Hello,

We build sheet-metal machinery and sell it through dealers to small job shops. They keep asking for a laser welding platform with four controlled axes: three straight ones between weld spot and work, and a rotary chuck (400 W servo motor) that the dealer can plug in later. We expect 200 a year.

Work weighs up to 200 kg. A hoist brings it from the front or either side to a surface 600 to 750 mm above the floor, where M6 screws clamp it. The spot must cover 450 mm across, 250 mm front to back and 250 mm up from that surface. It must move at 200 mm/s level and 80 mm/s vertically, and return within 0.05 mm. On badly fitting left-to-right seams it must weave 4 mm each way. The operator watches the spot on a screen. Keep 100 mm clear above the seam; only the gas outlet and a lamp, both set by hand, may come closer. The welding head also takes a 2 kg wire feeder.

The laser source goes inside: 1.5 kW, 1080 nm, 28 kg, 440 x 480 x 133 mm. Its 50 µm fibre ends in a QBH plug and must not bend tighter than 200 mm radius. The chiller stands outside, on 16 mm tubes. Supply is 230 V single phase, 40 A.

Table and cabinet must fit within 1.1 x 1.4 m; moving parts, screens and cables may overhang. Nothing may stand above 2.1 m, and the whole may weigh 350 kg. It works one shift a day amid fume and spatter, in a laser-safe room with a door contact. The emergency stop (ISO 13850) must end motion and emission despite any single fault. Dealers must be able to grease it and change the optic nearest the weld without taking the machine apart.

We have no foundry or moulding presses, and two fitters build each machine without optical alignment instruments.

Regards

---

**Who moves, the work or the head?**

The work weighs 200 kg and the head a few kilograms. A moving table of 40 kg with full work needs 240 kg x 2 m/s² = 480 N just to accelerate, and the hoist would set its loads down on the guides. A gantry keeps the table still, but its legs stand exactly where work comes in from the sides. So I fix the table and put everything that moves at its rear: X across the table, Y on X, then a column on Y that carries Z and reaches forward with the head. About 47 kg then rides on X (my estimate, with the feeder), which needs 94 N at the same acceleration.

The price is overhang. With Y fully forward, I take 12 kg at 530 mm and 21 kg at 270 mm in front of the X slide's middle, which makes about 120 N m. The X rails are 96 mm apart, so each of the two front guide blocks carries 120/0.096/2 = 625 N, plus 115 N of weight. The size 15 blocks are rated 11.4 kN, so (11,400/740)³ x 50 km gives well over 100,000 km. One shift at 100 mm/s is about 720 km a year. Guide wear is no concern; stiffness has to be measured.

**Three slides from one section**

Belts would be quick, but they stretch, and a broken one would drop Z. I use 16 mm ball screws, with 10 mm lead on X and Y and 5 mm on Z. One 400 W servo motor type serves all three, with 1.27 N m rated, because the chuck needs a 400 W drive anyway. At 90% efficiency that gives 2π x 1.27 x 0.9/0.010 = 718 N on X and Y and 1,436 N on Z. Lifting 12 kg takes 120 N. A ball screw can run backwards under that weight, so the Z motor has a spring brake. If that one failed, Z would sink, so a second one sits on the screw's lower end. The weight turns the screw with 120 x 0.005/2π = 0.1 N m, and the second brake holds 1 N m. At 250 mm/s the X screw turns at 1,500 rpm, half the motor's speed. The coupling is rated 6 N m against a peak of 3.8 N m. Two angular contact bearings at the motor end take thrust both ways, and the far bearing floats so that the screw can grow.

All slides share one base and one cover section, 150 mm wide and 80 mm high, extruded in 6063 by an outside mill and sawn to 700 mm for X and 510 mm for Y and Z. Rail seats, channel and the floor's dowel holes are milled in one set-up, so the rails' straightness doesn't rest on the extrusion alone. The rigid cover keeps spatter off; the carriage reaches out through a slot along each side. Five grease nipples on the carriage's flanks feed four guide blocks and the ball nut with the cover on. Rubber buffers meet the end plates 3 to 7 mm past the working range.

The fitters have no alignment instruments, so dowels do the squaring: a pair under each slide base, under the column and at both ends of the head's arm. One dowel of each pair stands in a round hole and the other in a short slot that points at it, since the distance between two holes varies from piece to piece.

The column is a 15 mm aluminium plate with two 12 mm ribs. Without ribs, 35 N m from the head would bend it 35,000 x 600²/(2 x 70,000 x 42,200) = 2.1 mm at 600 mm height. Ribs 125 mm deep at the foot raise the stiffness there more than two hundredfold.

**Table and frame**

The table is 12 mm 6061 plate, 1,000 x 1,250 mm, with its top at 680 mm. Its longest clear span between tubes is 360 mm. With 2,000 N spread over a 300 mm width, stress is 2,000 x 360/4/7,200 = 25 MPa and sag about 0.6 mm. At 6 mm thickness the sag would be eight times that. A 12 mm steel plate would be stiffer but adds 77 kg, which takes the machine from 280 to 357 kg.

The frame is welded from 50 x 50 x 3 mm S235 tube. A cross tube with all 2,000 N in the middle of its 896 mm reaches 56 MPa. The flat 50 x 25 mm rail near the front edge is the weak one: the same load there gives 448,000/3,050 = 147 MPa, below the yield of 235 MPa, with up to 3.7 mm of sag, so heavy work belongs further back. Welding pulls such a frame out of flat, and the X slide would copy that. So two tubes under the slide's edges carry eight steel pads, milled to one level after welding.

Aprons, legs, doors and panels are laser-cut sheet from 1.5 to 3 mm, folded and powder coated. That is the shop's own trade and needs no tools at 200 a year. Saddles, bearing blocks and most head pieces are milled from 6061, and the optical barrels are turned. No made piece needs a foundry or a moulding press.

**The beam, and what hangs around it**

A 100 mm collimating lens and a 300 mm focusing lens image the 50 µm fibre at 0.15 mm. The free height sets the focal length: the lowest air tube hangs about 165 mm under the head body, and the focus lies at 319 mm, so about 150 mm stays clear. A 200 mm lens would leave about 50 mm.

Weaving with the Y slide fails: 33 kg swung 4 mm each way at 20 Hz needs 2.1 kN at each turn, or 1.5 kN as an effective mean, against 718 N rated. Instead the beam is folded twice inside the head, and the second mirror sits on a small galvanometer motor. Tilting it 0.5° turns the beam 1°, which moves the spot 300 x tan 1° = 5.2 mm. A dichroic plate under it lets the laser through and sends the camera's view out sideways.

Water cools the focusing lens's block. Below it a protective window sits in a drawer with two thumb screws, and an air slit of 22 x 0.3 mm blows spatter aside. Argon comes through a copper tube that slides by hand in its holder.

**Power, stop and moving cables**

The source draws 22 A, four drives 10 A and the rest 2 A, so 34 A in all. The fourth drive ends at a rear socket for the chuck. The stop button has two channels into a safety relay. It opens two contactors in series, the drives' safe torque off, the laser's interlock and, by a contact each, the supplies of both Z brakes, and it resets only if both contactors have opened. At each start the controller is to release one brake at a time and watch the encoder, so that a worn one shows; each brake has its own output for this, but the routine isn't in the model yet and must be written before release. The room door is in series with the button.

Open cable chains would collect spatter, so I use closed corrugated conduits in loops of 75 mm radius or more. Water, argon and air run from cabinet to head without a joint.

**Assembly and service**

The frame is welded, its pads milled, and coated. Electrics, doors and drawer follow, then, once the cabinet is wired, panels and table. X is built in place, Y on it, then column and Z. The head is assembled in clean air and mounted whole; mast, screens and the remaining cables come last. Side panels hang on keyholes, and the rear panel comes off while the connector plate below it stays wired.

**Against the brief**

- Field: met by the spot's travel, 500 x 300 mm, and from 4 mm under the table's surface to 296 mm above it. Its middle lies 44 mm left of the table's. The Y slide's front end hangs 100 mm above the table, about 20 mm behind the field, and with Y forward the conduit loops beside it swing over the field's rear, so taller work must end before them. This stays open: how much of the 250 mm depth asked for is lost to such work is to be worked out, and the loops must be moved back before release.
- Speed: met, 250 mm/s level and 100 mm/s vertically.
- Return within 0.05 mm: to be tested, with the overhang at its worst.
- 200 kg on the table: met for strength.
- M6 fixture holes, 680 mm height, access from front and left: met.
- Access from the right: missed in part. The large screen hangs over that edge and leaves only the front 450 mm free. The screens need a jointed arm that folds them back; its reach past the X motor is to be worked out.
- 2 kg feeder: the Z drive carries it. Its bracket hangs on two M4 screws 80 mm apart, since on a single one it could turn loose and fall. Its hold against turning is to be tested.
- Weave: met at 5.2 mm each way, for left-to-right seams. On front-to-back seams it runs along the joint and doesn't help.
- View of the spot on a screen: met.
- Clear height: met, about 150 mm. Only the argon tube and the lamp on its gooseneck, both set by hand, come closer.
- Source, chiller tubes, chuck drive and supply: met, 34 A of 40 A.
- Fibre radius of 200 mm: missed. Between the plug and its falling run the fibre turns back within about 215 mm, so the arch cannot exceed 108 mm radius. I kept it close to the head. A 200 mm arch would top out near 1.99 m with Z raised, so there is height for it. The bend over the mast is too tight as well, since its two runs hang only about 300 mm apart, and so is the loop that hangs to the left of the head. All three must be corrected, and the bend into the connector plate measured, before full power. Arch and mast need guides of 200 mm radius, and the free loop, tightest at its lowest point, more than 2 x 200 = 400 mm between its runs; the path is to be worked out for all slide positions.
- Size: met, 1,000 x 1,287 mm over button and table, and 1.90 m at the mast, or 1.99 m at the fibre's arch once that is widened.
- Mass: met by estimate, 280 kg of 350 kg.
- One-shift duty amid fume and spatter: guide life met by calculation; ball screws, flexing conduits and the cabinet's cooling to be tested. Metal fume can short live parts, so the fans blow inward through fine filters, and the cooling is to be tested with those on.
- Stop under a single fault: one failed brake doesn't let Z sink, as the second holds ten times the 0.1 N m that the weight puts on the screw. The button sits on the front apron, 614 mm above the floor, because ISO 13850 asks for at least 600 and below the other buttons on the leg it would be at 305. The whole chain, with each brake released in turn, and the stop by the room's door contact: to be tested on the wired machine.
- Greasing and window change: met. The nipples are reached with the covers on, and the window comes out in its drawer.
- Squaring and beam alignment by two fitters: to be tested on the first machines.

The model that follows doesn't have the screens' jointed arm, the fibre's wider guides and loop, the conduit loops moved back or the brake test routine; all four must be made before its release.

design.py (build123d, millimetres) builds the pieces and their assembly, and ends with product, the parts list, where each made piece names the folder of its shop programs. Its other words: bodies: what moves as one, the first standing still; joins: how the copies of a body hold; joints: a tree, each at 0 in the pose drawn; stops: copies that meet at the end of a range; couples: gears, screws, belts and cables; cables: drawn only; order: each copy with the way it comes from, and how far; show: about six seconds of the product at work; carries: the load of its use; yearly: how many are made in a year; spec: the ratings, loads, sizes and flows of such a product; drives: what moves each axis; tools: tool points with their payload; unit: two parts of one bought reducer or screw; tolerances: datums, sizes and fits that matter, by piece. Part 1 of 6:

FILE: design.py
"""Laser welding platform: three stacked ball-screw slides carry a fibre welding head over a fixed table."""

import math
from collections import defaultdict, namedtuple

from build123d import *


RIGHT, LEFT, BACK, FRONT, UP, DOWN = (1, 0, 0), (-1, 0, 0), (0, 1, 0), (0, -1, 0), (0, 0, 1), (0, 0, -1)
SIDES = (-1, 1)
STANDING = (Align.CENTER, Align.CENTER, Align.MIN)

# ---- Metric fasteners, by thread size
PITCH = {3: 0.5, 4: 0.7, 5: 0.8, 6: 1, 8: 1.25, 16: 2}
CLEARANCE = {3: 3.4, 4: 4.5, 5: 5.5, 6: 6.6, 8: 9}
COUNTERBORE = {4: 8, 5: 9.5, 6: 11, 8: 14}
CAP_HEAD = {3: 5.5, 4: 7, 5: 8.5, 6: 10, 8: 13}
HEX_KEY = {3: 2.5, 4: 3, 5: 4, 6: 5, 8: 6}
SMALL_HEX_KEY = {3: 2, 4: 2.5, 5: 3, 6: 4, 8: 5}
NUTS = {3: (5.5, 2.4), 4: (7, 3.2), 14: (18, 4), 16: (24, 14.8), 25: (32, 6)}  # across flats, height
RIVET_NUTS, RIVET_SINK = {4: (6, 10.5), 5: (7, 11), 6: (9, 13)}, 1.5  # hole and length as set; depth of the countersunk head
LEAD_IN, WASHER_T, LARGE_WASHER_T, DOWEL_DEPTH, LARGEST_REAMER = 0.5, 0.8, 1.2, 10, 8
PIN_DEPTH = {3: 5, 4: 6, 6: 8}  # short dowels, by diameter: half lies in each piece
DOWEL_FLOAT = 0.5  # of a pair of dowels, one stands in a slot with this room to each end
SPACER_FLATS, SPACER_STUD, SPACER_THREAD = 10, 8, 7.5  # hexagon spacers M4
STUD_FLANGE, TAG_T, TOOTHED_T = 0.8, 0.8, 0.5

# ---- Cabinet: x across, y back from the front edge, z up from the floor
TABLE_W, TABLE_D, TABLE_Z, TABLE_T, TABLE_R = 1000, 1250, 680, 12, 45
SKIN, PANEL, STRIP = 2, 1.5, 3  # sheet gauges, each folded at a radius of one thickness
LEG_T, DOOR_T, BEARER_T, BRACKET_T = 3, 2, 4, 5
PLATE_BREAK, SHEET_BREAK = 0.35, 0.3  # cut edges are chamfered on table and ribs, and brushed round on sheet; drawn square
TUBE, TUBE_WALL, TUBE_R = 50, 3, 4  # welded inner frame
FRAME_LOW, FRAME_TOP = 60, TABLE_Z - TABLE_T
DECK_Z = FRAME_LOW + TUBE
APRON_Z = 558
APRON_GAP = 1  # under the table, which lies on the tubes alone
LEG_X, LEG_W, LEG_Y, LEG_BACK = 440, 100, 32, 120
KNEE_Z, TOE_Z, TOE_Y = 250, 146, 2
BAY = LEG_X - LEG_W / 2  # half the opening between the legs
FLANK = LEG_X + LEG_W / 2 - LEG_T  # outer face of the posts
FOOT_Y, FOOT_PLATE_T, FOOT_H = 65, 16, 35
POST_X, POST_Y = FLANK - TUBE / 2, 135
POST_LOW, POST_TOP = FRAME_LOW + FOOT_PLATE_T, FRAME_TOP - TUBE
TOP_RAIL_X = TABLE_W / 2 - SKIN - TUBE / 2
TOP_RAIL_L, LOW_RAIL_L = TABLE_D - 2 * TABLE_R, TABLE_D - 2 * POST_Y - TUBE
TOP_CROSS_L, LOW_CROSS_L = 2 * TOP_RAIL_X - TUBE, 2 * POST_X - TUBE
TOP_CROSS_Y, LOW_CROSS_Y = (480, 1180), (185, 480, 770, 1065)
BED_Y, PAD_L, PAD_W, PAD_T = (870, 1000), 60, 40, 10  # a tube under each edge of the X slide, with pads milled level after welding
BED_TOP = FRAME_TOP - PAD_T
BROW_Y, BROW_H = 70, 25  # flat rail over the drawer
TABLE_SCREW_Y, BROW_SCREW_X = (70, 440, 810, 1180), (-200, 200)
FIXTURE_X, FIXTURE_Y = (-250, 0, 250), (320, 520)
FLOOR_W, FLOOR_SCREW_X, PLATE_SCREW_X = 950, 420, 300
SILL_Y, SILL_Z = 14, 70
MULLION_W, MULLION_D = 40, 20
PANEL_LOW, PANEL_TOP, PANEL_LIP, PANEL_SCREW_Z = 95, 556, 20, (140, 335, 530)
HANGER_D, HANGER_HEAD, PANEL_LIFT, PANEL_PULLS = 7, 10, 10, ((-250, 460), (250, 460))  # a side panel hangs by two keyholes
REAR_Y, STRIP_W, REAR_SEAM = 1214, 30, 350
CONNECTOR_SCREW_Z, HATCH_SCREW_Z, PANEL_STUD = (140, 320), (380, 530), (250, 435)
STRIP_X = BAY - STRIP_W / 2

DOOR_W, DOOR_H, DOOR_D, DOOR_X, DOOR_Y, DOOR_Z = 386, 434, 22, 194, 15, 330  # size, and middle of the face
PIVOT_X, PIVOT_Y, DOOR_SWING = 358, 26, 127
PIVOT_WASHER_T, PIVOT_SPACER_L = 2, 6
PIVOT_BAR, PIVOT_REACH = 14, (-59, 21)  # a bar spreads each pivot's load along the door's flange
FOAM_T, FOAM_SQUEEZED = 3, 2  # between door and mullion
WINDOW_W, WINDOW_H, WINDOW_R, WINDOW_OFF, WINDOW_LAP = 144, 292, 9, -24, 20
VENT_OFF, VENT_STEP, VENT_PITCH, VENT_D = 121, 118, 10, 4.5
LATCH_OFF, LATCH_DROP, LATCH_SPINDLE, LATCH_BUTTON, LATCH_CLAMP = -144, -3, 24, -18, -5
LATCH_REACH = DOOR_D + FOAM_SQUEEZED + MULLION_D  # door face to cam
DRAWER_W, DRAWER_H, DRAWER_Z = 570, 52, 614
TRAY_W, TRAY_D, TRAY_H, KEYBOARD_Y, KEYBOARD_PORT = 540, 360, 42, 110, 16
RUNNER_L, RUNNER_T, RUNNER_Y, RUNNER_TRAVEL = 350, 10, 8, 245  # ball slide 27 x 350
RUNNER_FIXED, RUNNER_MOVING = (37, 165, 325), (35, 175, 315)
PULL_W, PULL_H, PULL_CUT, PULL_STUD = 100, 21, (68, 16), 43
BUTTON_PLATE_W, BUTTON_PLATE_H, BUTTON_PLATE_Z, BUTTON_SCREW = 72, 192, 417, 31
BUTTON_HOLE, BUTTON_RISE = 22.3, (32, -16, -64)  # IEC 60947-5-1 holes: green, yellow, red
STOP_X = 400  # the stop button sits on the apron, level with the drawer and so over 600 above the floor
USB_RISE, USB_SCREW = 76, 15

# ---- Electrics
PLATE_Y, PLATE_W, PLATE_T = TOP_CROSS_Y[0] + TUBE / 2, 760, 3
UPPER_ROW, LOWER_ROW = 505, 285
PLATE_WINDOWS, PLATE_WINDOW_Z, PLATE_WINDOW_H = ((-110, 380), (285, 140)), 175, 86  # x and width: to the fronts of laser source and computer
DRIVE_X, DRIVE_SCREW, DRIVE_DEPTH, DRIVE_EARTH = (-240, -180, -120, -60), 82, 130, -10  # X, Y, Z and the optional chuck
DRIVE_SOCKETS = {"mains": -58, "motor": -29, "safe torque off": 0, "encoder": 29, "command": 58}
CONTROLLER_X, CONTROLLER_SCREW = 90, 86
BOARD_X, BOARD_W, BOARD_H, BOARD_T, BOARD_LIFT = 270, 100, 70, 1.6, 10
BOARD_SCREWS = [(a * 45, b * 30) for a in SIDES for b in SIDES]
BOARD_TERMINALS = {"J1": (-28, -27), "J6": (0, -27), "J2": (-28, 27), "J3": (6, 27), "J4": (28, -27), "J5": (28, 27), "J7": (41, 3)}
DIN_X, DIN_L, DIN_SCREWS = -100, 500, (-240, -80, 80, 240)  # EN 60715 rail, 35 x 7.5
DIN_UNITS = {"Leakage breaker": (-312, 36, 82, 70), "Breaker": (-274, 36, 82, 70), "Drive breaker": (-236, 36, 82, 70), "Contactor": (-192, 45, 78, 86),
             "Second contactor": (-144, 45, 78, 86), "Control breaker": (-100, 36, 82, 70), "Safety relay": (-56, 45, 99, 112),
             "Power supply": (-8, 40, 125, 113), "Terminal row": (58, 76, 50, 42), "Wobble controller": (124, 45, 90, 70)}  # x, width, height, depth
VALVE_X, VALVE_Z, VALVE_SCREW, PLATE_EARTH = 280, {"Gas valve": 255, "Air valve": 320}, 22, (165, 180)
TRUNK_Z, RING_X, CABLE_RING = 385, (-293, -81, 14, 200), (60, 90)  # the harness runs between the rows, in open rings
PLATE_PORTS, PORT_D = {"supply": (-320, 445), "power": (-240, TRUNK_Z), "earth": (-25, TRUNK_Z), "signals": (150, TRUNK_Z), "tubes": (340, 440)}, 50
SOURCE_AT, SOURCE_SIZE = (-110, 765), (440, 480, 133)  # 19 inch, 3 U
COMPUTER_AT, COMPUTER_SIZE = (290, 725), (190, 400, 175)
FAN_X, FAN_Z, FAN_SCREW = 240, 450, 52.5
FIBRE_PORT, MAINS_PORT, CHUCK_PORT, INTERLOCK_PORT = (-70, 190), (-320, 170), (320, 300), (265, 300)
ISOLATOR_AT, ISOLATOR_SCREW, ISOLATOR_DEPTH, ISOLATOR_EARTH, MAINS_CABLE = (-305, 285), 24, 60, 22, 17
WATER_PORTS, WATER_TUBE = ((-200, 190), (-150, 190)), 16  # chiller to the laser source, 15 l/min
UNION_X, UNION_Z = (60, 95, 130, 165), 300  # head water in and out, argon, air
TABLE_EARTH = (140, 935)  # under the X slide

# ---- Slides: x along the travel from the idle end, y across, z up from the underside
LONG_SLIDE, SHORT_SLIDE, SLIDE_W, SLIDE_H = 700, 510, 150, 80
WALL_H, SKIRT_Z, GROOVE_Z = 47, 57, 31
BASE_FLOOR, CHANNEL, WALL_IN, SHOULDER_Z = 9, 26.5, 66, 17
COVER_T, COVER_FLAT, COVER_EAVE, COVER_PORT = 2.5, 52, 74, (45, 75)
END_W, END_H, END_CHAMFER, IDLE_PLATE_T, MOTOR_PLATE_T = 154, 82, 5, 8, 12
BASE_PORTS = ((70, 8), (70, 42))
RAIL_Y, RAIL_Z, RAIL_W, RAIL_PITCH, RAIL_GAP, RAIL_SINK = 48, 14, 15, 60, 10, 5.3  # size 15 profile rail
BLOCK_X, BLOCK_SCREW, BLOCK_TOP = 38, 13, RAIL_Z + 28
MOUNT_Y, LONG_MOUNTS, SHORT_MOUNTS = 33.5, (80, 260, 440, 590), (97, 207, 262, 317, 427)
BASE_PIN_Y, BASE_PINS = 16, {LONG_SLIDE: (60, 570), SHORT_SLIDE: (185, 339)}  # dowels that square a base to what carries it
END_PINS, SUPPORT_PIN = ((-60, 8), (60, 8)), 10  # dowels of motor plate and bearing blocks
AXIS_Z, THREAD_START, THREAD_END = 35, 14, 73  # ball screw: height, and its shoulders from the base's ends
SUPPORT_W, SUPPORT_TOP, SUPPORT_SCREW, SUPPORT_SINK, MOUNT_SINK = 52, 54, 20, 8, 6
IDLE_BLOCK_X, IDLE_BLOCK_T, FIXED_BLOCK_T, BEARING_W, CAP_T, SPACER_L = 9, 14, 20, 8, 5, 7
CAP_GAP = 0.3  # the outer rings stand proud of their block, so that the cap clamps them
FIXED_BLOCK_X = THREAD_END - 2 * BEARING_W + CAP_GAP + FIXED_BLOCK_T / 2  # from the motor end
FIXED_BLOCK_L, HEEL_T, HEEL_SCREW, CRADLE_W = 42, 6.5, (14, 25), 38  # a heel between two cheeks, with screws across and behind the first pair
BUFFER, BUFFER_STUD, SENSOR_GAP, HOME_OFF = 15, 6, 0.9, 56
BRAKE_D, BRAKE_T, BRAKE_FLANGE, BRAKE_FLANGE_T, BRAKE_SCREW, BRAKE_TAIL, BRAKE_HEX = 48, 34, 56, 4, 22, 41, 7  # second Z brake, and the screw's hexagon tail that turns its disc
BUFFER_SPACERS = {"x": (10, 10), "y": (0, 30), "z": (20, 10)}  # each buffer meets its end plate 3 to 7 past the range, before all else
GREASE_X, GREASE_Z, GREASE_WAY, GREASE_GROOVE, GREASE_ROOF = 13, 52, 3, 6, 54.5  # from the carriage's flanks to guide blocks and ball nut
CAP_W, CAP_H, CAP_R, SPACER_D, SPACER_BORE = 36, 38, 5, 16.5, 12.1
NUT_X, NUT_HOUSING_L, NUT_HOUSING_W, NUT_HOUSING_H, NUT_CIRCLE, NUT_PORT = -20, 50, 50, 42, 38, (-7, GREASE_Z - AXIS_Z)  # DIN 69051 flange
CARRIAGE_L, CARRIAGE_W, EAR_IN, EAR_TOP, EAR_SCREW = 140, 182, 77, 85, 50
WING_LOW, WING_TOP = WALL_H + 1, SKIRT_Z - 1
TUNNEL, PAD_OUT, HUMP, HUMP_TOP = 27, 65, 44, 68
EAR_Y = (EAR_IN + CARRIAGE_W / 2) / 2
GREASE_TUBE = (CARRIAGE_W - NUT_HOUSING_W) / 2 + 5
SADDLE_T, SADDLE_SHELF = 15, 70
STACK = EAR_TOP + SADDLE_T
MOTOR_W, MOTOR_SPIGOT, MOTOR_CIRCLE = 60, 50, 70  # 60 mm servo flange
FLANGE_L, STATOR_L, BRAKE_L, ENCODER_L = 7, 58, 38, 34
X_SLIDE_Y, Y_SLIDE_Y, Z_SLIDE_Z = 935, 673, 976
X_AT, Y_AT, Z_AT = 350, 307, 176  # each carriage from its idle end
X_RANGE, Y_RANGE, Z_RANGE = (-250, 250), (-215, 85), (-65, 235)  # the focus goes from 4 under the table to 296 over it
MOTOR_TURN = {"x": 0, "y": 0, "z": 180}  # which way the sockets look
LEADS = {"x": 10, "y": 10, "z": 5}
MOTOR_RATED, MOTOR_PEAK, SCREW_EFFICIENCY = 1.27, 3.8, 0.9

# ---- Column: from the middle of its front face's lower edge
COLUMN_Y, COLUMN_Z = Y_SLIDE_Y + Y_AT - CARRIAGE_L / 2, TABLE_Z + 2 * STACK
COLUMN_W, COLUMN_T, COLUMN_H = 150, 15, 718
RIB_X, RIB_T, RIB_SCREW_Z = 58, 12, (35, 70, 270, 470, 645, 680)
RIB_FOOT, RIB_TIP, RIB_KNEE, RIB_H, RIB_FOOT_SCREWS = 125, 35, 150, 700, (40, 105)
RIB_WINDOWS = ((60, 215, 60), (54, 330, 52), (46, 420, 44), (36, 540, 32))  # back, up, diameter
Z_STATOR_TOP = Z_SLIDE_Z - COLUMN_Z + SHORT_SLIDE + MOTOR_PLATE_T + FLANGE_L + STATOR_L
SOCKET_X, Z_SOCKETS = MOTOR_W / 2 + 6, [Z_STATOR_TOP + z for z in (-12, BRAKE_L / 2, BRAKE_L + ENCODER_L / 2)]  # power, brake, encoder
MOTOR_LEAD_PORT = 16
MAST_D, MAST_LOW, MAST_L = 14, 625, 358
HOLDER_W, HOLDER_D, HOLDER_H, HOLDER_Z, HOLDER_SCREW, MAST_OFF = 42, 26, 20, (640, 700), 14, 11
CROSSBAR_L, CROSSBAR_W, CROSSBAR_TAB = 110, 40, (-16, 38)
CLIP_AT, CLIP_TURN = (20, 9), 25  # the fibre's clip on the crossbar

# ---- Conduit ways
BOXES = {"Large terminal box": (100, 120, 80), "Terminal box": (80, 70, 90), "Flat terminal box": (80, 64, 45)}  # on table, saddle, and column and arm
TABLE_BOX, SADDLE_BOX, FLAT_BOX = BOXES.values()
BOX_EAR, BOX_GLAND = 7, 26  # from a box's end to its screw, and from a flat box's back to its conduit glands
X_LOOP_Y, Y_LOOP_X, TABLE_BOX_X, SADDLE_BOX_X = 1122, -106, -60, -131
COLUMN_BOX, COLUMN_EARTH, ARM_BOX, ARM_CLIP = (70, 80), (118, 28), 120, 114  # on the rib, and along the arm
CONDUIT_D, Y_CONDUIT_D, CONDUIT_STEP, CONDUIT_R = 25, 28.5, 34, 75
CONDUIT_BORE = {CONDUIT_D: 20, Y_CONDUIT_D: 23}
SADDLE_CLIP, CLIP_RISE, PILLAR_L = (20, 32), 18, 55  # clips of the tubes' own conduit, which enters no box
HOSE_Y, HOSE_X, HOSE_PORT = 1054, -RIB_X - RIB_T / 2 - PILLAR_L - CLIP_RISE, (-95, 1048)  # its lanes along X and Y, and its way through the table
TABLE_CLIP_X, SHELF_CLIP_X, RIB_CLIPS = -140, -198, ((28, 70), (113, 156))
X_TRAY_X, X_TRAY_Y, X_TRAY_L, X_TRAY_W, TRAY_LIP, X_TRAY_SCREW = -305, 1096, 360, 128, 16, (150, -15)
Y_TRAY_X, Y_TRAY_FRONT, Y_TRAY_SCREW = (-154, -92), -250, 75
X_LOOP_END, Y_LOOP_END, Y_LOOP_RISE, Z_LOOP_TOP = -345, 785, 98, 1505

# ---- Head: from the beam's axis at the body's underside
HEAD_X, HEAD_Y, HEAD_Z = -44, 560, 1060
HEAD_W, HEAD_D, HEAD_H, HEAD_BACK, HEAD_STEP, HEAD_COVER_T, COVER_SEAM = 60, 56, 148, 54, 84, 3, 87
HEAD_FACE = HEAD_COVER_T - HEAD_D / 2
BEAM_D, FOLD_Y, FOLD_Z, SPLITTER_Z = 22, 26, 116, 54
OPTIC_D, OPTIC_T, OPTIC_THREAD, OPTIC_PITCH, NIPPLE_L, SOCKET_DEPTH = 30, 4, 32, 1, 8, 9
CELL_SEAT, DEEP_CELL, FOCUS_CELL, FLAT_CELL = 8, 16, 14, 6  # the seat under a thread, and thread depths
RELIEF_W, RELIEF_D = 2, 30.4  # thread run-out
MIRROR_CAP, MIRROR_CAP_T, MIRROR_SCREW, MIRROR_BORE, MIRROR_DEPTH, MIRROR_PINS = 44, 8, 17, 32, 50, ((-19, -8), (19, 8))
CAP_PIN_ZONE, BODY_PIN_ZONE = 0.015, 0.02  # position of the 3 mm dowel holes; each pair is reamed in one set-up
MIRROR_SPIGOT, SPIGOT_L, SEAT_L = MIRROR_BORE - 0.2, 6, MIRROR_DEPTH - 1  # the spigot runs on as a half round, whose flat is the mirror's seat
MIRROR_W, MIRROR_L, MIRROR_T, MIRROR_Z = 30, 26, 3, 29  # the glass, and its middle
MIRROR_CLIP, MIRROR_CLIP_T = 3.5, 0.2  # from the glass's edge to a clip's screw, and the clip's strip
FOCUS_H, WINDOW_BLOCK_H, CURTAIN_H = 40, 34, 25
COLLIMATOR_F, FOCAL_LENGTH, SILICA, APERTURE = 100, 300, 1.45, 25  # the lenses, their index and clear width
SEAL_D, SEAL_CORD, SEAL_GROOVE = 35.5, 1.5, (2, 1.1)  # O-ring 34 x 1.5 on the window drawer; width and depth of its groove
SLOT_W, SLOT_H, SLOT_BACK, SLOT_CORNERS = 40, 16, 20, (6, 14)  # unlike corners let the drawer go home one way up only
GRIP_W, GRIP_NECK, GRIP_T, GRIP_LEDGE, GRIP_SCREW = 64, 54, 14, 3, 23.5  # a finger hooks behind each end of the drawer's face
BARREL_D, NECK_H, COLLAR_H, SOCKET_H, LOCK_RING_H = 52, 32, 60, 31, 13
PLUG_D, PLUG_NOSE, FIBRE_INSET, BAYONET_D, BAYONET_Z = 16, 40, 25, 21, -10  # QBH plug; its fibre ends in the collimating lens's back focus, 96 over the flat
CAMERA_X, ELBOW_END, ELBOW_LOW, ELBOW_TOP, ELBOW_SINK = 75, 98, 30, 86, 18
RING_D, RING_H, RING_LOCK, LENS_TUBE_H = 44, 24, (7, 5), 78
WOBBLE_OUTLINE, WOBBLE_D = ((-30, 48), (-66, 48), (-80, 74), (-80, 124), (-46, 150), (-30, 150)), 50
WOBBLE_END, GALVO_D, GALVO_L, GALVO_LOCK_X, LEAD_PORT_X, FEEDER_SCREWS = WOBBLE_OUTLINE[2][0], 22, 36, -42, -58, ((-56, 58), (-48, 138))
GALVO_FLANGE, GALVO_FLANGE_T, GALVO_PIN, HEAD_EARTH = 42, 3, 17.5, (-44, 62)  # two dowels in the head body clock the flange
WOBBLE_SWING = 0.5  # the spot weaves 5 to each side
CURTAIN_OUTLINE = ((-16, -22), (36, -22), (36, 16), (64, 16), (64, 26), (-16, 26))
SLIT_W, SLIT_H, PLENUM_W, PLENUM_H, AIR_X = 22, 0.3, 10, 6, 26  # a sheet of air, wider than the beam's way
LIP_X, LIP_W, LIP_T, LIP_SCREW = (11, 36), 40, 5, 15.5
NOZZLE_AT, NOZZLE_TILT, NOZZLE_D, NOZZLE_WALL, NOZZLE_BELOW, NOZZLE_ABOVE = (54, 0, -86), 12.5, 8, 0.8, 48, 76  # its holder is turned to aim at the focus
TIP_D, TIP_WALL, TIP_BELOW, TIP_DRAW = 6, 0.5, 62, 108  # the nozzle is parked; slid down and with its inner tube drawn out, it ends 16 from the focus
CLAMP_W, CLAMP_FRONT, CLAMP_BACK, CLAMP_H = 20, 12, 16, 22
NOZZLE_RANGE = (-11.3, NOZZLE_ABOVE - 12 - CLAMP_H / 2)  # the flow valve meets the camera elbow, and the holder
STALK_Z, STALK_RUN, STALK_R1, STALK_R2, STALK_TURN, STALK_TAIL = 84, 46, 85, 170, 49, 25
LAMP_D, LAMP_L, LAMP_FLOOR, LAMP_BORE, LAMP_THREAD, LED_L = 48, 70, 11, 42, 44, 6
PROFILE, CORE_D, SLOT_LIP = 40, 6.8, 4.5  # slot 8 profiles
HEAD_PLATE_T, ARM_Z = 12, 115
ARM_L = COLUMN_Y - STACK - HEAD_Y - HEAD_BACK - HEAD_PLATE_T

# ---- Monitors
STAND_X, STAND_Y, STAND_H, CAP_PEG = 468, 690, 460, 7.5
STAND_FOOT, STAND_SCREW = (60, 90, 10), 33
STAND_KEY, STAND_PORT, STAND_PORT_D = 16, (420, 770), 36  # dowels in the post's slots; way of the leads
BRACKET_LEG, BRACKET_YAW, BRACKET_SCREWS = 66, 20, (-48, -72)
BIG_MONITOR, BIG_Z, BIG_OFF, BIG_VESA = (495, 298, 48), 880, 130, 100
SMALL_MONITOR, SMALL_Z, SMALL_OFF, SMALL_VESA = (215, 177, 34), 1185, 111, 75

# ---- Hole tables. way is the direction that the mouths face; head and sink size a counterbore.
Holes = namedtuple("Holes", "kind spots way d depth thru head sink pitch", defaults=(False, 0, 0, 0))
DowelSlot = namedtuple("DowelSlot", "spot toward way d depth thru", defaults=(False,))  # H7 across; it points toward the other dowel's round hole


def drilled(spots, way, d, depth, thru=False):
    return Holes("drill", spots, way, d, depth, thru)


def tapped(spots, way, m, depth, thru=False, pitch=None):
    return Holes("tap", spots, way, m, depth, thru, pitch=pitch or PITCH[m])


def cleared(spots, way, m, depth, sink=0):
    return Holes("drill", spots, way, CLEARANCE[m], depth, True, COUNTERBORE[m] if sink else 0, sink)


def countersunk(spots, way, m, depth):  # for ISO 10642 heads
    return Holes("countersink", spots, way, CLEARANCE[m], depth, True, 2.24 * m)


def nutted(spots, way, m, depth):  # for countersunk rivet nuts
    return Holes("countersink", spots, way, RIVET_NUTS[m][0], depth, True, RIVET_NUTS[m][0] + 2 * RIVET_SINK)


def fitted(spots, way, d, depth, thru=False):  # H7, with a lead-in
    return Holes("fit", spots, way, d, depth, thru)


def recessed(spots, way, d, depth, thru=False):  # with a flat floor
    return Holes("recess", spots, way, d, depth, thru)


def pinned(spots, way, d, spare=0):  # for a short dowel; the piece that is put on has 1 to spare
    return fitted(spots, way, d, PIN_DEPTH[d] + spare)


def jig_pinned(spots, way, d):  # the same, where a jig's reamer goes to the floor
    return Holes("ream", spots, way, d, PIN_DEPTH[d] + 1)


def optic_cell(spot, depth):
    return [tapped([spot], UP, OPTIC_THREAD, depth, pitch=OPTIC_PITCH), recessed([spot], UP, OPTIC_D + 0.2, depth + CELL_SEAT)]


def corners(a, b):
    return [(i * a, j * b) for i in SIDES for j in SIDES]


def on_circle(d, angles):
    return [(d / 2 * math.cos(math.radians(a)), d / 2 * math.sin(math.radians(a))) for a in angles]


def mirrored(half):
    """A whole outline from its right half."""
    return [*half, *[(-a, b) for a, b in reversed(half)]]


def rail_stations(length):
    count = (length - 2 * RAIL_GAP - 12) // RAIL_PITCH + 1
    return [length / 2 + (k - (count - 1) / 2) * RAIL_PITCH for k in range(count)]


def box_ears(size):
    return [s * (size[0] / 2 + BOX_EAR) for s in SIDES]


def case_feet(size):
    return corners(size[0] / 2 + 10, size[1] / 2 - 60)


HALF_TUBE = TUBE / 2
POST_HOLES = [nutted([(HALF_TUBE, 0, z - POST_LOW) for z in PANEL_SCREW_Z], RIGHT, 5, TUBE_WALL)]
TOP_RAIL_HOLES = [nutted([(y - TABLE_D / 2, 0, HALF_TUBE) for y in TABLE_SCREW_Y], UP, 6, TUBE_WALL)]
BROW_HOLES = [nutted([(x, 0, BROW_H / 2) for x in BROW_SCREW_X], UP, 6, TUBE_WALL)]
LOW_CROSS_HOLES = [nutted([(s * x, 0, HALF_TUBE) for s in SIDES for x in (FLOOR_SCREW_X, PLATE_SCREW_X)], UP, 5, TUBE_WALL)]
TOP_CROSS_HOLES = [nutted([(s * PLATE_SCREW_X, HALF_TUBE, 0) for s in SIDES], BACK, 5, TUBE_WALL), nutted([(TABLE_BOX_X, 0, -HALF_TUBE)], DOWN, 4, TUBE_WALL)]
WELD_VENT = [drilled([(0, 0, -HALF_TUBE)], DOWN, 5, TUBE_WALL, True)]
FOOT_PLATE_HOLES = [tapped([(0, FOOT_Y, FOOT_PLATE_T)], UP, 16, FOOT_PLATE_T, True)]
PAD_HOLES = [tapped([(0, 0, PAD_T)], UP, 6, PAD_T, True)]
CONTROL_LEG_HOLES = [tapped([(s * BUTTON_SCREW, LEG_Y, BUTTON_PLATE_Z) for s in SIDES], FRONT, 3, LEG_T, True)]
PIVOT_HOLES = [Holes("ream", [(s * PIVOT_X, PIVOT_Y, 0) for s in SIDES], UP, 10, SKIN, True)]  # H7, for the bushes
PIVOT_BAR_HOLES = [tapped([(0, 0, PIVOT_BAR / 2)], UP, 6, PIVOT_BAR, True)]
STRIP_HOLES = [nutted([(0, 0, z - DECK_Z) for z in CONNECTOR_SCREW_Z + HATCH_SCREW_Z], BACK, 5, STRIP)]
BEARER_HOLES = [tapped([(BEARER_T / 2, RUNNER_Y + y, 0) for y in RUNNER_FIXED], RIGHT, 4, BEARER_T, True)]
TABLE_SCREWS = countersunk([(s * TOP_RAIL_X, y, 0) for s in SIDES for y in TABLE_SCREW_Y] + [(x, BROW_Y, 0) for x in BROW_SCREW_X], UP, 6, TABLE_T)
BED_SCREWS = countersunk([(x - X_AT, y, 0) for y in BED_Y for x in LONG_MOUNTS], UP, 6, TABLE_T)
X_TRAY_SCREWS = [(X_TRAY_X + s * X_TRAY_SCREW[0], X_TRAY_Y + X_TRAY_SCREW[1], 0) for s in SIDES] + [(TABLE_CLIP_X, HOSE_Y, 0)]
TABLE_HOLES = [
    TABLE_SCREWS, BED_SCREWS, fitted([(x - X_AT, X_SLIDE_Y + BASE_PIN_Y, 0) for x in BASE_PINS[LONG_SLIDE]], UP, 6, TABLE_T, True),
    tapped([(x, y, 0) for x in FIXTURE_X for y in FIXTURE_Y], UP, 6, TABLE_T, True),
    tapped([(x - X_AT, X_SLIDE_Y + s * MOUNT_Y, 0) for x in LONG_MOUNTS for s in SIDES], UP, 6, TABLE_T, True),
    tapped([(STAND_X, STAND_Y + s * STAND_SCREW, 0) for s in SIDES], UP, 6, TABLE_T, True),
    tapped(X_TRAY_SCREWS + [(TABLE_BOX_X, X_LOOP_Y + y, 0) for y in box_ears(TABLE_BOX)] + [(*TABLE_EARTH, 0)], UP, 4, TABLE_T, True)]
PLATE_HOLES = [
    nutted([(x, 0, UPPER_ROW + s * DRIVE_SCREW) for x in DRIVE_X for s in SIDES]
           + [(CONTROLLER_X + s * CONTROLLER_SCREW, 0, UPPER_ROW) for s in SIDES] + [(DIN_X + x, 0, LOWER_ROW) for x in DIN_SCREWS]
           + [(VALVE_X, 0, z + s * VALVE_SCREW) for z in VALVE_Z.values() for s in SIDES] + [(x, 0, TRUNK_Z) for x in RING_X], FRONT, 4, PLATE_T),
    tapped([(BOARD_X + x, 0, UPPER_ROW + z) for x, z in BOARD_SCREWS], FRONT, 3, PLATE_T, True)]
CASE_SCREWS = [(at[0] + x, at[1] + y) for at, size in ((SOURCE_AT, SOURCE_SIZE), (COMPUTER_AT, COMPUTER_SIZE)) for x, y in case_feet(size)]
WINDOW_STUDS = corners(WINDOW_W / 2 + WINDOW_LAP / 2, WINDOW_H / 2 - WINDOW_LAP)

BASE_ENDS = [(s * y, z) for s in SIDES for y, z in BASE_PORTS]
COVER_ENDS = [(s * COVER_PORT[0], COVER_PORT[1]) for s in SIDES]
MOTOR_SCREWS = on_circle(MOTOR_CIRCLE, (45, 135, 225, 315))
NUT_SCREWS = on_circle(NUT_CIRCLE, (0, 45, 135, 180, 225, 315))
CAP_SCREWS, HOUSING_SCREWS = corners(13, 12), corners(SUPPORT_SCREW, 12)


def support_spots(length, across, z):
    return [(x, s * across, z) for x in (IDLE_BLOCK_X, length - FIXED_BLOCK_X) for s in SIDES]


def heel_spots(length, z):
    return [(length - FIXED_BLOCK_X + HEEL_SCREW[1], s * HEEL_SCREW[0], z) for s in SIDES]


def base_slot(length):  # toward the idle end; the round hole is nearer the thrust block
    return DowelSlot(*[(x, BASE_PIN_Y, BASE_FLOOR) for x in BASE_PINS[length]], UP, 6, BASE_FLOOR, True)


def base_holes(length, mounts):
    return [cleared([(x, s * MOUNT_Y, RAIL_Z) for s in SIDES for x in mounts], UP, 6, RAIL_Z, MOUNT_SINK),
            tapped([(x, s * RAIL_Y, RAIL_Z) for s in SIDES for x in rail_stations(length)], UP, 4, 9),
            fitted(support_spots(length, SUPPORT_PIN, BASE_FLOOR) + [base_slot(length).toward], UP, 6, BASE_FLOOR, True),
            tapped(support_spots(length, SUPPORT_SCREW, BASE_FLOOR) + heel_spots(length, BASE_FLOOR), UP, 5, BASE_FLOOR, True),
            jig_pinned([(length, y, z) for y, z in END_PINS], RIGHT, 6), *end_holes(length, BASE_ENDS)]


def end_holes(length, ports):
    return [tapped([(x, y, z) for y, z in ports], way, 4, 10) for x, way in ((0, LEFT), (length, RIGHT))]


def support_slot(thick):  # across the screw, so that both dowels take the thrust
    return DowelSlot(*[(s * SUPPORT_PIN, BASE_FLOOR - AXIS_Z, thick / 2) for s in SIDES], FRONT, 6, PIN_DEPTH[6] + 1)


def support_holes(thick):
    return [cleared([(s * SUPPORT_SCREW, SUPPORT_TOP - AXIS_Z, thick / 2) for s in SIDES], BACK, 5, SUPPORT_TOP - BASE_FLOOR, SUPPORT_SINK),
            pinned([support_slot(thick).toward], FRONT, 6, 1)]


IDLE_PLATE_HOLES = [cleared([(y, z, IDLE_PLATE_T) for y, z in BASE_ENDS + COVER_ENDS], UP, 4, IDLE_PLATE_T)]
BRAKE_PLATE_HOLES = [*IDLE_PLATE_HOLES, drilled([(0, AXIS_Z, IDLE_PLATE_T)], UP, 12, IDLE_PLATE_T, True),
                     tapped([(a, AXIS_Z + b, IDLE_PLATE_T) for a, b in corners(BRAKE_SCREW, BRAKE_SCREW)], UP, 4, IDLE_PLATE_T, True)]
MOTOR_PLATE_SLOT = DowelSlot(*[(y, z, MOTOR_PLATE_T) for y, z in END_PINS], UP, 6, MOTOR_PLATE_T, True)
MOTOR_PLATE_HOLES = [cleared([(y, z, MOTOR_PLATE_T) for y, z in BASE_ENDS + COVER_ENDS], UP, 4, MOTOR_PLATE_T),
                     fitted([(0, AXIS_Z, MOTOR_PLATE_T)], UP, MOTOR_SPIGOT, MOTOR_PLATE_T, True), fitted([MOTOR_PLATE_SLOT.toward], UP, 6, MOTOR_PLATE_T, True),
                     tapped([(a, AXIS_Z + b, MOTOR_PLATE_T) for a, b in MOTOR_SCREWS], UP, 5, MOTOR_PLATE_T, True)]
IDLE_BLOCK_SLOT, FIXED_BLOCK_SLOT = support_slot(IDLE_BLOCK_T), support_slot(FIXED_BLOCK_T)
IDLE_BLOCK_HOLES = [*support_holes(IDLE_BLOCK_T), fitted([(0, 0, IDLE_BLOCK_T)], UP, 26, IDLE_BLOCK_T, True)]  # seat of a 6000
FIXED_BLOCK_HOLES = [*support_holes(FIXED_BLOCK_T), recessed([(0, 0, FIXED_BLOCK_T)], UP, 24, FIXED_BLOCK_T, True),
                     fitted([(0, 0, FIXED_BLOCK_T)], UP, 28, 2 * BEARING_W - CAP_GAP),  # seat of two 7001
                     tapped([(a, b, FIXED_BLOCK_T) for a, b in CAP_SCREWS], UP, 4, 9),
                     cleared([(s * HEEL_SCREW[0], BASE_FLOOR + HEEL_T + CAP_R - AXIS_Z, FIXED_BLOCK_T / 2 + HEEL_SCREW[1]) for s in SIDES], BACK, 5, HEEL_T + CAP_R, CAP_R)]
BEARING_CAP_HOLES = [cleared([(a, b, CAP_T) for a, b in CAP_SCREWS], UP, 4, CAP_T), recessed([(0, 0, CAP_T)], UP, 24, CAP_T, True)]
NUT_HOUSING_HOLES = [fitted([(0, 0, 0)], DOWN, 28, NUT_HOUSING_L, True), tapped([(a, b, 0) for a, b in NUT_SCREWS], DOWN, 5, 12),
                     tapped([(a, NUT_HOUSING_H / 2, NUT_HOUSING_L / 2 + b) for a, b in HOUSING_SCREWS], BACK, 5, 11),
                     drilled([(*NUT_PORT, 0)], DOWN, 4.2, NUT_HOUSING_L / 2 - NUT_X + 3),
                     drilled([(-NUT_HOUSING_W / 2, NUT_PORT[1], NUT_HOUSING_L / 2 - NUT_X)], LEFT, GREASE_WAY, NUT_HOUSING_W / 2 + NUT_PORT[0])]
BLOCK_ROWS = [a * BLOCK_X + b * BLOCK_SCREW for a, b in corners(1, 1)]
CARRIAGE_SCREWS = [cleared([(x, s * y, top) for s in SIDES for x in BLOCK_ROWS], UP, 4, top - BLOCK_TOP, top - BLOCK_TOP - 8)
                   for y, top in ((RAIL_Y - BLOCK_SCREW, HUMP_TOP), (RAIL_Y + BLOCK_SCREW, WING_TOP))]
CARRIAGE_NUT_SCREWS = cleared([(NUT_X + b, a, HUMP_TOP) for a, b in HOUSING_SCREWS], UP, 5, HUMP_TOP - WING_TOP, 5.5)
BUFFER_HOLES = [tapped([(s * CARRIAGE_L / 2, s * 26, 63)], (s, 0, 0), 4, 11) for s in SIDES]
GREASE_PORTS = [kind([(x, s * CARRIAGE_W / 2, GREASE_Z) for x in places], (0, s, 0), d, depth) for s, places in ((-1, (-GREASE_X, 0, GREASE_X)), (1, (-GREASE_X, GREASE_X)))
                for kind, d, depth in ((drilled, 4.2, CARRIAGE_W / 2 - RAIL_Y + 3), (tapped, 5, 7))]
CARRIAGE_HOLES = [*CARRIAGE_SCREWS, CARRIAGE_NUT_SCREWS, *BUFFER_HOLES, drilled([(x, y, BLOCK_TOP) for x, y in corners(GREASE_X, RAIL_Y)], DOWN, GREASE_WAY, GREASE_Z - BLOCK_TOP),
                  tapped([(x, y, EAR_TOP) for x, y in corners(EAR_SCREW, EAR_Y)], UP, 6, 14), fitted([(0, s * EAR_Y, EAR_TOP) for s in SIDES], UP, 6, DOWEL_DEPTH)]
SADDLE_SLOT = DowelSlot(*[(0, s * EAR_Y, 0) for s in SIDES], DOWN, 6, DOWEL_DEPTH + 1)  # across the travel, so that both dowels take the thrust
SADDLE_HOLES = [cleared([(x, y, SADDLE_T) for x, y in corners(EAR_SCREW, EAR_Y)], UP, 6, SADDLE_T, 6.5),
                fitted([SADDLE_SLOT.toward], DOWN, 6, DOWEL_DEPTH + 1)]
Y_MOUNTS, Z_MOUNTS = SHORT_MOUNTS[1:4], SHORT_MOUNTS[::2]
X_SADDLE_HOLES = [*SADDLE_HOLES, tapped([(s * MOUNT_Y, Y_SLIDE_Y + y - X_SLIDE_Y, 0) for s in SIDES for y in Y_MOUNTS], DOWN, 6, SADDLE_T, True),
                  tapped([(HOSE_X, s * Y_TRAY_SCREW, 0) for s in SIDES], DOWN, 4, SADDLE_T, True),
                  pinned([(-BASE_PIN_Y, Y_SLIDE_Y + y - X_SLIDE_Y, SADDLE_T) for y in BASE_PINS[SHORT_SLIDE]], UP, 6)]
COLUMN_HEEL = [(x, COLUMN_T / 2) for x in (-36, 0, 36)]
COLUMN_PINS, ARM_PINS = [(s * 56, COLUMN_T / 2) for s in SIDES], [(s * 15, s * 35) for s in SIDES]
RIB_HEELS = [(s * RIB_X, COLUMN_T + y) for s in SIDES for y in RIB_FOOT_SCREWS]
COLUMN_FOOT_SLOT = DowelSlot(*[(y - CARRIAGE_L / 2, x, SADDLE_T) for x, y in COLUMN_PINS], UP, 6, PIN_DEPTH[6] + 1)
COLUMN_FOOT_HOLES = [*SADDLE_HOLES, cleared([(y - CARRIAGE_L / 2, x, 0) for x, y in COLUMN_HEEL + RIB_HEELS], DOWN, 6, SADDLE_T, 6.5),
                     pinned([COLUMN_FOOT_SLOT.toward], UP, 6, 1)]
ARM_CORES = [ARM_Z + s * PROFILE / 2 for s in SIDES]
Z_SADDLE_SLOT = DowelSlot(*[(HEAD_Z + ARM_Z + z - Z_SLIDE_Z - Z_AT, -HEAD_X - x, SADDLE_T) for x, z in ARM_PINS], UP, 4, PIN_DEPTH[4] + 1)
Z_SADDLE_HOLES = [*SADDLE_HOLES, cleared([(HEAD_Z + z - Z_SLIDE_Z - Z_AT, -HEAD_X, 0) for z in ARM_CORES], DOWN, 8, SADDLE_T, 8.5),
                  pinned([Z_SADDLE_SLOT.toward], UP, 4, 1)]
COLUMN_HOLES = [cleared([(s * RIB_X, 0, z) for s in SIDES for z in RIB_SCREW_Z], FRONT, 6, COLUMN_T, 6.5),
                tapped([(s * MOUNT_Y, 0, Z_SLIDE_Z + z - COLUMN_Z) for s in SIDES for z in Z_MOUNTS], FRONT, 6, COLUMN_T, True),
                tapped([(s * HOLDER_SCREW, 0, z) for s in SIDES for z in HOLDER_Z], FRONT, 5, COLUMN_T, True),
                drilled([(SOCKET_X, 0, z) for z in Z_SOCKETS[:2]], FRONT, MOTOR_LEAD_PORT, COLUMN_T, True),
                jig_pinned([(-BASE_PIN_Y, 0, Z_SLIDE_Z + z - COLUMN_Z) for z in BASE_PINS[SHORT_SLIDE]], FRONT, 6),
                tapped([(x, y, 0) for x, y in COLUMN_HEEL], DOWN, 6, 14), jig_pinned([(x, y, 0) for x, y in COLUMN_PINS], DOWN, 6)]
RIB_HOLES = [tapped([(0, z, RIB_T / 2) for z in RIB_SCREW_Z], LEFT, 6, 14), tapped([(y, 0, RIB_T / 2) for y in RIB_FOOT_SCREWS], FRONT, 6, 14),
             tapped([(COLUMN_BOX[0], COLUMN_BOX[1] + z, RIB_T) for z in box_ears(FLAT_BOX)] + [(y, z, RIB_T) for y, z in (*RIB_CLIPS, COLUMN_EARTH)], UP, 4, RIB_T, True),
             *[recessed([(y, z, RIB_T)], UP, d, RIB_T, True) for y, z, d in RIB_WINDOWS]]
HOLDER_HOLES = [cleared([(s * HOLDER_SCREW, HOLDER_D, 0) for s in SIDES], BACK, 5, HOLDER_D),
                drilled([(0, MAST_OFF, HOLDER_H / 2)], UP, MAST_D + 0.1, HOLDER_H, True), tapped([(0, HOLDER_D, 0)], BACK, 5, 10, True)]
MAST_HOLES = [tapped([(0, 0, MAST_L)], UP, 5, 10)]

HALF_HEAD = HEAD_W / 2
MIRROR_SCREWS, TIE_SCREWS, WINDOW_SCREWS = corners(MIRROR_SCREW, MIRROR_SCREW), corners(25, 20.5), corners(25, 8)
ELBOW_SCREWS, WOBBLE_SCREWS, CURTAIN_SCREWS = ((-20, 35), (15, 78)), ((16, 94), (-16, 84)), ((-9, -16), (16, 18))
UPPER_COVER_SCREWS, LOWER_COVER_SCREWS = [(x, 112 + z) for x, z in corners(23, 16)], [(s * 19, 14) for s in SIDES]
HEAD_MOUNTS = [(x, FOLD_Z + z) for x, z in corners(25, 24)]
HEAD_PINS, GALVO_PINS = [(s * 25, FOLD_Z) for s in SIDES], [FOLD_Z + s * GALVO_PIN for s in SIDES]
HEAD_BODY_SLOT = DowelSlot(*[(x, HEAD_BACK, z) for x, z in HEAD_PINS], BACK, 4, PIN_DEPTH[4] + 1)
HEAD_BODY_HOLES = [
    drilled([(0, 0, 0)], DOWN, BEAM_D, FOLD_Z), tapped([(x, y, 0) for x, y in TIE_SCREWS], DOWN, 4, 9),
    drilled([(0, FOLD_Y, HEAD_H)], UP, BEAM_D, HEAD_H - FOLD_Z), tapped([(0, FOLD_Y, HEAD_H)], UP, OPTIC_THREAD, SOCKET_DEPTH, pitch=OPTIC_PITCH),
    drilled([(0, HEAD_FACE, FOLD_Z)], FRONT, BEAM_D - 2, FOLD_Y - HEAD_FACE), drilled([(0, HEAD_FACE, SPLITTER_Z)], FRONT, BEAM_D - 2, 12),
    tapped([(x, HEAD_FACE, z) for x, z in UPPER_COVER_SCREWS + LOWER_COVER_SCREWS], FRONT, 3, 6),
    recessed([(HALF_HEAD, FOLD_Y, FOLD_Z)], RIGHT, MIRROR_BORE, MIRROR_DEPTH), tapped([(HALF_HEAD, FOLD_Y + a, FOLD_Z + b) for a, b in MIRROR_SCREWS], RIGHT, 3, 7),
    drilled([(HALF_HEAD, 0, SPLITTER_Z)], RIGHT, BEAM_D - 2, 22), drilled([(HALF_HEAD, y, z) for y, z in ELBOW_SCREWS], RIGHT, CLEARANCE[4], 34),
    recessed([(-HALF_HEAD, 0, FOLD_Z)], LEFT, 28, MIRROR_DEPTH), recessed([(-HALF_HEAD, y, z) for y, z in ELBOW_SCREWS], LEFT, COUNTERBORE[4], ELBOW_SINK),
    drilled([(-HALF_HEAD, y, z) for y, z in ELBOW_SCREWS], LEFT, CLEARANCE[4], 28), tapped([(-HALF_HEAD, y, z) for y, z in WOBBLE_SCREWS], LEFT, 4, 10),
    recessed([(0, HEAD_D / 2, SPLITTER_Z)], BACK, MIRROR_BORE, MIRROR_DEPTH), tapped([(a, HEAD_D / 2, SPLITTER_Z + b) for a, b in MIRROR_SCREWS], BACK, 3, 7),
    tapped([(x, HEAD_BACK, z) for x, z in HEAD_MOUNTS], BACK, 4, 10), pinned([HEAD_BODY_SLOT.toward], BACK, 4, 1),
    pinned([(HALF_HEAD, FOLD_Y - b, FOLD_Z - a) for a, b in MIRROR_PINS], RIGHT, 3), pinned([(-a, HEAD_D / 2, SPLITTER_Z - b) for a, b in MIRROR_PINS], BACK, 3),
    pinned([(-HALF_HEAD, 0, z) for z in GALVO_PINS], LEFT, 3)]
WATER_X, WATER_Y, WATER_Z = 16, -14.5, -29  # cooling gallery round the focusing lens
FOCUS_HOLES = [
    cleared([(x, y, -FOCUS_H) for x, y in TIE_SCREWS], DOWN, 4, FOCUS_H, 7), tapped([(x, y, -FOCUS_H) for x, y in WINDOW_SCREWS], DOWN, 4, 10),
    drilled([(0, 0, 0)], UP, BEAM_D, FOCUS_H, True), *optic_cell((0, 0, 0), FOCUS_CELL),
    *[kind([(s * WATER_X, e * HEAD_D / 2, WATER_Z) for s in SIDES], (0, e, 0), d, depth) for e in SIDES for kind, d, depth in ((drilled, 4.2, 29), (tapped, 5, 7))],
    drilled([(HALF_HEAD, WATER_Y, WATER_Z)], RIGHT, 4, HALF_HEAD + WATER_X), tapped([(HALF_HEAD, WATER_Y, WATER_Z)], RIGHT, 5, 7)]
WINDOW_BLOCK_HOLES = [
    cleared([(x, y, -WINDOW_BLOCK_H) for x, y in WINDOW_SCREWS], DOWN, 4, WINDOW_BLOCK_H, 7), tapped([(x, y, -WINDOW_BLOCK_H) for x, y in CURTAIN_SCREWS], DOWN, 4, 10),
    drilled([(0, 0, -WINDOW_BLOCK_H)], DOWN, BEAM_D, WINDOW_BLOCK_H - SLOT_H, True), tapped([(s * GRIP_SCREW, -HEAD_D / 2, -SLOT_H / 2) for s in SIDES], FRONT, 3, 7)]
SLIDER_H = SLOT_H - 0.2
WINDOW_DRAWER_HOLES = [cleared([(s * GRIP_SCREW, -HEAD_D / 2 - GRIP_T, -SLIDER_H / 2) for s in SIDES], FRONT, 3, GRIP_T + 3),
                       recessed([(0, 0, 0)], UP, BEAM_D + 2, SLIDER_H, True), *optic_cell((0, 0, 0), FLAT_CELL)]
NOZZLE_PIVOT_Z = NOZZLE_AT[2] + FOCUS_H + WINDOW_BLOCK_H
CURTAIN_HOLES = [
    cleared([(x, y, -CURTAIN_H) for x, y in CURTAIN_SCREWS], DOWN, 4, CURTAIN_H, 8), cleared([(NOZZLE_AT[0], 26, NOZZLE_PIVOT_Z)], BACK, 5, 10),
    drilled([(0, 0, -CURTAIN_H)], DOWN, BEAM_D - 2, CURTAIN_H, True), tapped([(AIR_X, s * LIP_SCREW, -CURTAIN_H) for s in SIDES], DOWN, 3, 8)]
LIP_HOLES = [cleared([(AIR_X, s * LIP_SCREW, -LIP_T) for s in SIDES], DOWN, 3, LIP_T), tapped([(AIR_X, 0, -LIP_T)], DOWN, 5, LIP_T, True)]
CLAMP_HOLES = [drilled([(0, 0, CLAMP_H / 2)], UP, NOZZLE_D + 0.1, CLAMP_H, True), tapped([(0, CLAMP_BACK, 0)], BACK, 5, 13, True), tapped([(0, -CLAMP_FRONT, 0)], FRONT, 4, 9, True)]
RING_LOCKS = [(CAMERA_X + s * RING_LOCK[0], ELBOW_TOP - RING_LOCK[1]) for s in SIDES]

ELBOW_HOLES = [
    drilled([(HALF_HEAD, 0, SPLITTER_Z)], LEFT, BEAM_D - 2, CAMERA_X - HALF_HEAD), tapped([(HALF_HEAD, y, z) for y, z in ELBOW_SCREWS], LEFT, 4, 10),
    drilled([(CAMERA_X, 0, ELBOW_TOP)], UP, BEAM_D, ELBOW_TOP - SPLITTER_Z), tapped([(CAMERA_X, 0, ELBOW_TOP)], UP, OPTIC_THREAD, SOCKET_DEPTH, pitch=OPTIC_PITCH),
    recessed([(CAMERA_X, HEAD_D / 2, SPLITTER_Z)], BACK, MIRROR_BORE, MIRROR_DEPTH), tapped([(CAMERA_X + a, HEAD_D / 2, SPLITTER_Z + b) for a, b in MIRROR_SCREWS], BACK, 3, 7),
    pinned([(CAMERA_X + a, HEAD_D / 2, SPLITTER_Z + b) for a, b in MIRROR_PINS], BACK, 3), tapped([(x, -HEAD_D / 2, z) for x, z in RING_LOCKS], FRONT, 3, 15)]
WOBBLE_HOLES = [
    cleared([(WOBBLE_END, y, z) for y, z in WOBBLE_SCREWS], LEFT, 4, -WOBBLE_END - HALF_HEAD, 28), tapped([(GALVO_LOCK_X, -WOBBLE_D / 2, FOLD_Z)], FRONT, 4, 16),
    recessed([(-HALF_HEAD, 0, FOLD_Z)], RIGHT, GALVO_FLANGE + 0.4, GALVO_FLANGE_T), drilled([(-HALF_HEAD, 0, z) for z in GALVO_PINS], RIGHT, 3.2, PIN_DEPTH[3] + 1),
    tapped([(HEAD_EARTH[0], WOBBLE_D / 2, HEAD_EARTH[1])], BACK, 4, 10), tapped([(x, -WOBBLE_D / 2, z) for x, z in FEEDER_SCREWS], FRONT, 4, 14),
    fitted([(-HALF_HEAD - GALVO_FLANGE_T, 0, FOLD_Z)], RIGHT, GALVO_D, GALVO_L - GALVO_FLANGE_T + 1), tapped([(WOBBLE_END, 0, STALK_Z)], LEFT, 10, 12, pitch=1),
    drilled([(LEAD_PORT_X, WOBBLE_D / 2, FOLD_Z)], BACK, 8, 18), drilled([(WOBBLE_END, 0, STALK_Z)], LEFT, 6, 23), drilled([(LEAD_PORT_X, WOBBLE_D / 2, STALK_Z)], BACK, 8, 28)]
MIRROR_CAP_HOLES = [cleared([(a, b, -MIRROR_CAP_T) for a, b in MIRROR_SCREWS], DOWN, 3, MIRROR_CAP_T), fitted([(a, b, -MIRROR_CAP_T) for a, b in MIRROR_PINS], DOWN, 3, MIRROR_CAP_T, True),
                    drilled([(0, -MIRROR_CAP / 2, HEAD_D / 2)], FRONT, BEAM_D - 2, 30)]  # the beam's way behind the splitter
HEAD_PLATE_SLOT = DowelSlot(*[(x, HEAD_PLATE_T, ARM_Z + z) for x, z in ARM_PINS], BACK, 4, PIN_DEPTH[4] + 1)
HEAD_PLATE_HOLES = [cleared([(0, 0, z) for z in ARM_CORES], FRONT, 8, HEAD_PLATE_T, 8.5), cleared([(x, HEAD_PLATE_T, z) for x, z in HEAD_MOUNTS], BACK, 4, HEAD_PLATE_T),
                    fitted([(x, 0, z) for x, z in HEAD_PINS] + [(x, 0, ARM_Z + z) for x, z in ARM_PINS[1:]], FRONT, 4, HEAD_PLATE_T, True)]
ARM_HOLES = [holes for z, way in ((0, DOWN), (ARM_L, UP))
             for holes in (tapped([(0, s * PROFILE / 2, z) for s in SIDES], way, 8, 20), jig_pinned([(x, -y, z) for x, y in ARM_PINS], way, 4))]
STAND_HOLES = [tapped([(0, 0, 0)], DOWN, 8, 22), drilled([(0, 0, STAND_H)], UP, CAP_PEG, 14)]
STAND_FOOT_HOLES = [countersunk([(0, 0, 0)], DOWN, 8, STAND_FOOT[2]), cleared([(0, s * STAND_SCREW, STAND_FOOT[2]) for s in SIDES], UP, 6, STAND_FOOT[2]),
                    fitted([(0, s * STAND_KEY, STAND_FOOT[2]) for s in SIDES], UP, 8, STAND_FOOT[2], True)]


# ---- Features that many pieces share; each works on the part being built


def facing(spot, way):
    return Location(Plane(spot, z_dir=way))


def outline(points, plane=Plane.XY, radius=0):
    with BuildSketch(plane) as sketch:
        with BuildLine():
            Polyline(*points, close=True)
        make_face()
        if radius:
            fillet(sketch.vertices(), radius)
    return sketch.sketch


def block(x, y, z, mode=Mode.ADD):
    """A box between two values on each axis."""
    with Locations((min(x), min(y), min(z))):
        Box(abs(x[1] - x[0]), abs(y[1] - y[0]), abs(z[1] - z[0]), align=Align.MIN, mode=mode)


def span(size):
    return -size / 2, size / 2


def disc(d, low, high, mode=Mode.ADD, spots=((0, 0),)):
    with Locations(*[(x, y, low) for x, y in spots]):
        Cylinder(d / 2, high - low, align=STANDING, mode=mode)


def hexagon(flats, low, high, mode=Mode.ADD):
    extrude(outline(on_circle(flats / math.cos(math.pi / 6), range(0, 360, 60)), Plane.XY.offset(low)), high - low, dir=UP, mode=mode)


def turned(points, mode=Mode.ADD):
    """Revolves an outline of (diameter, z) about Z."""
    revolve(outline([(d / 2, z) for d, z in points], Plane.XZ), Axis.Z, mode=mode)
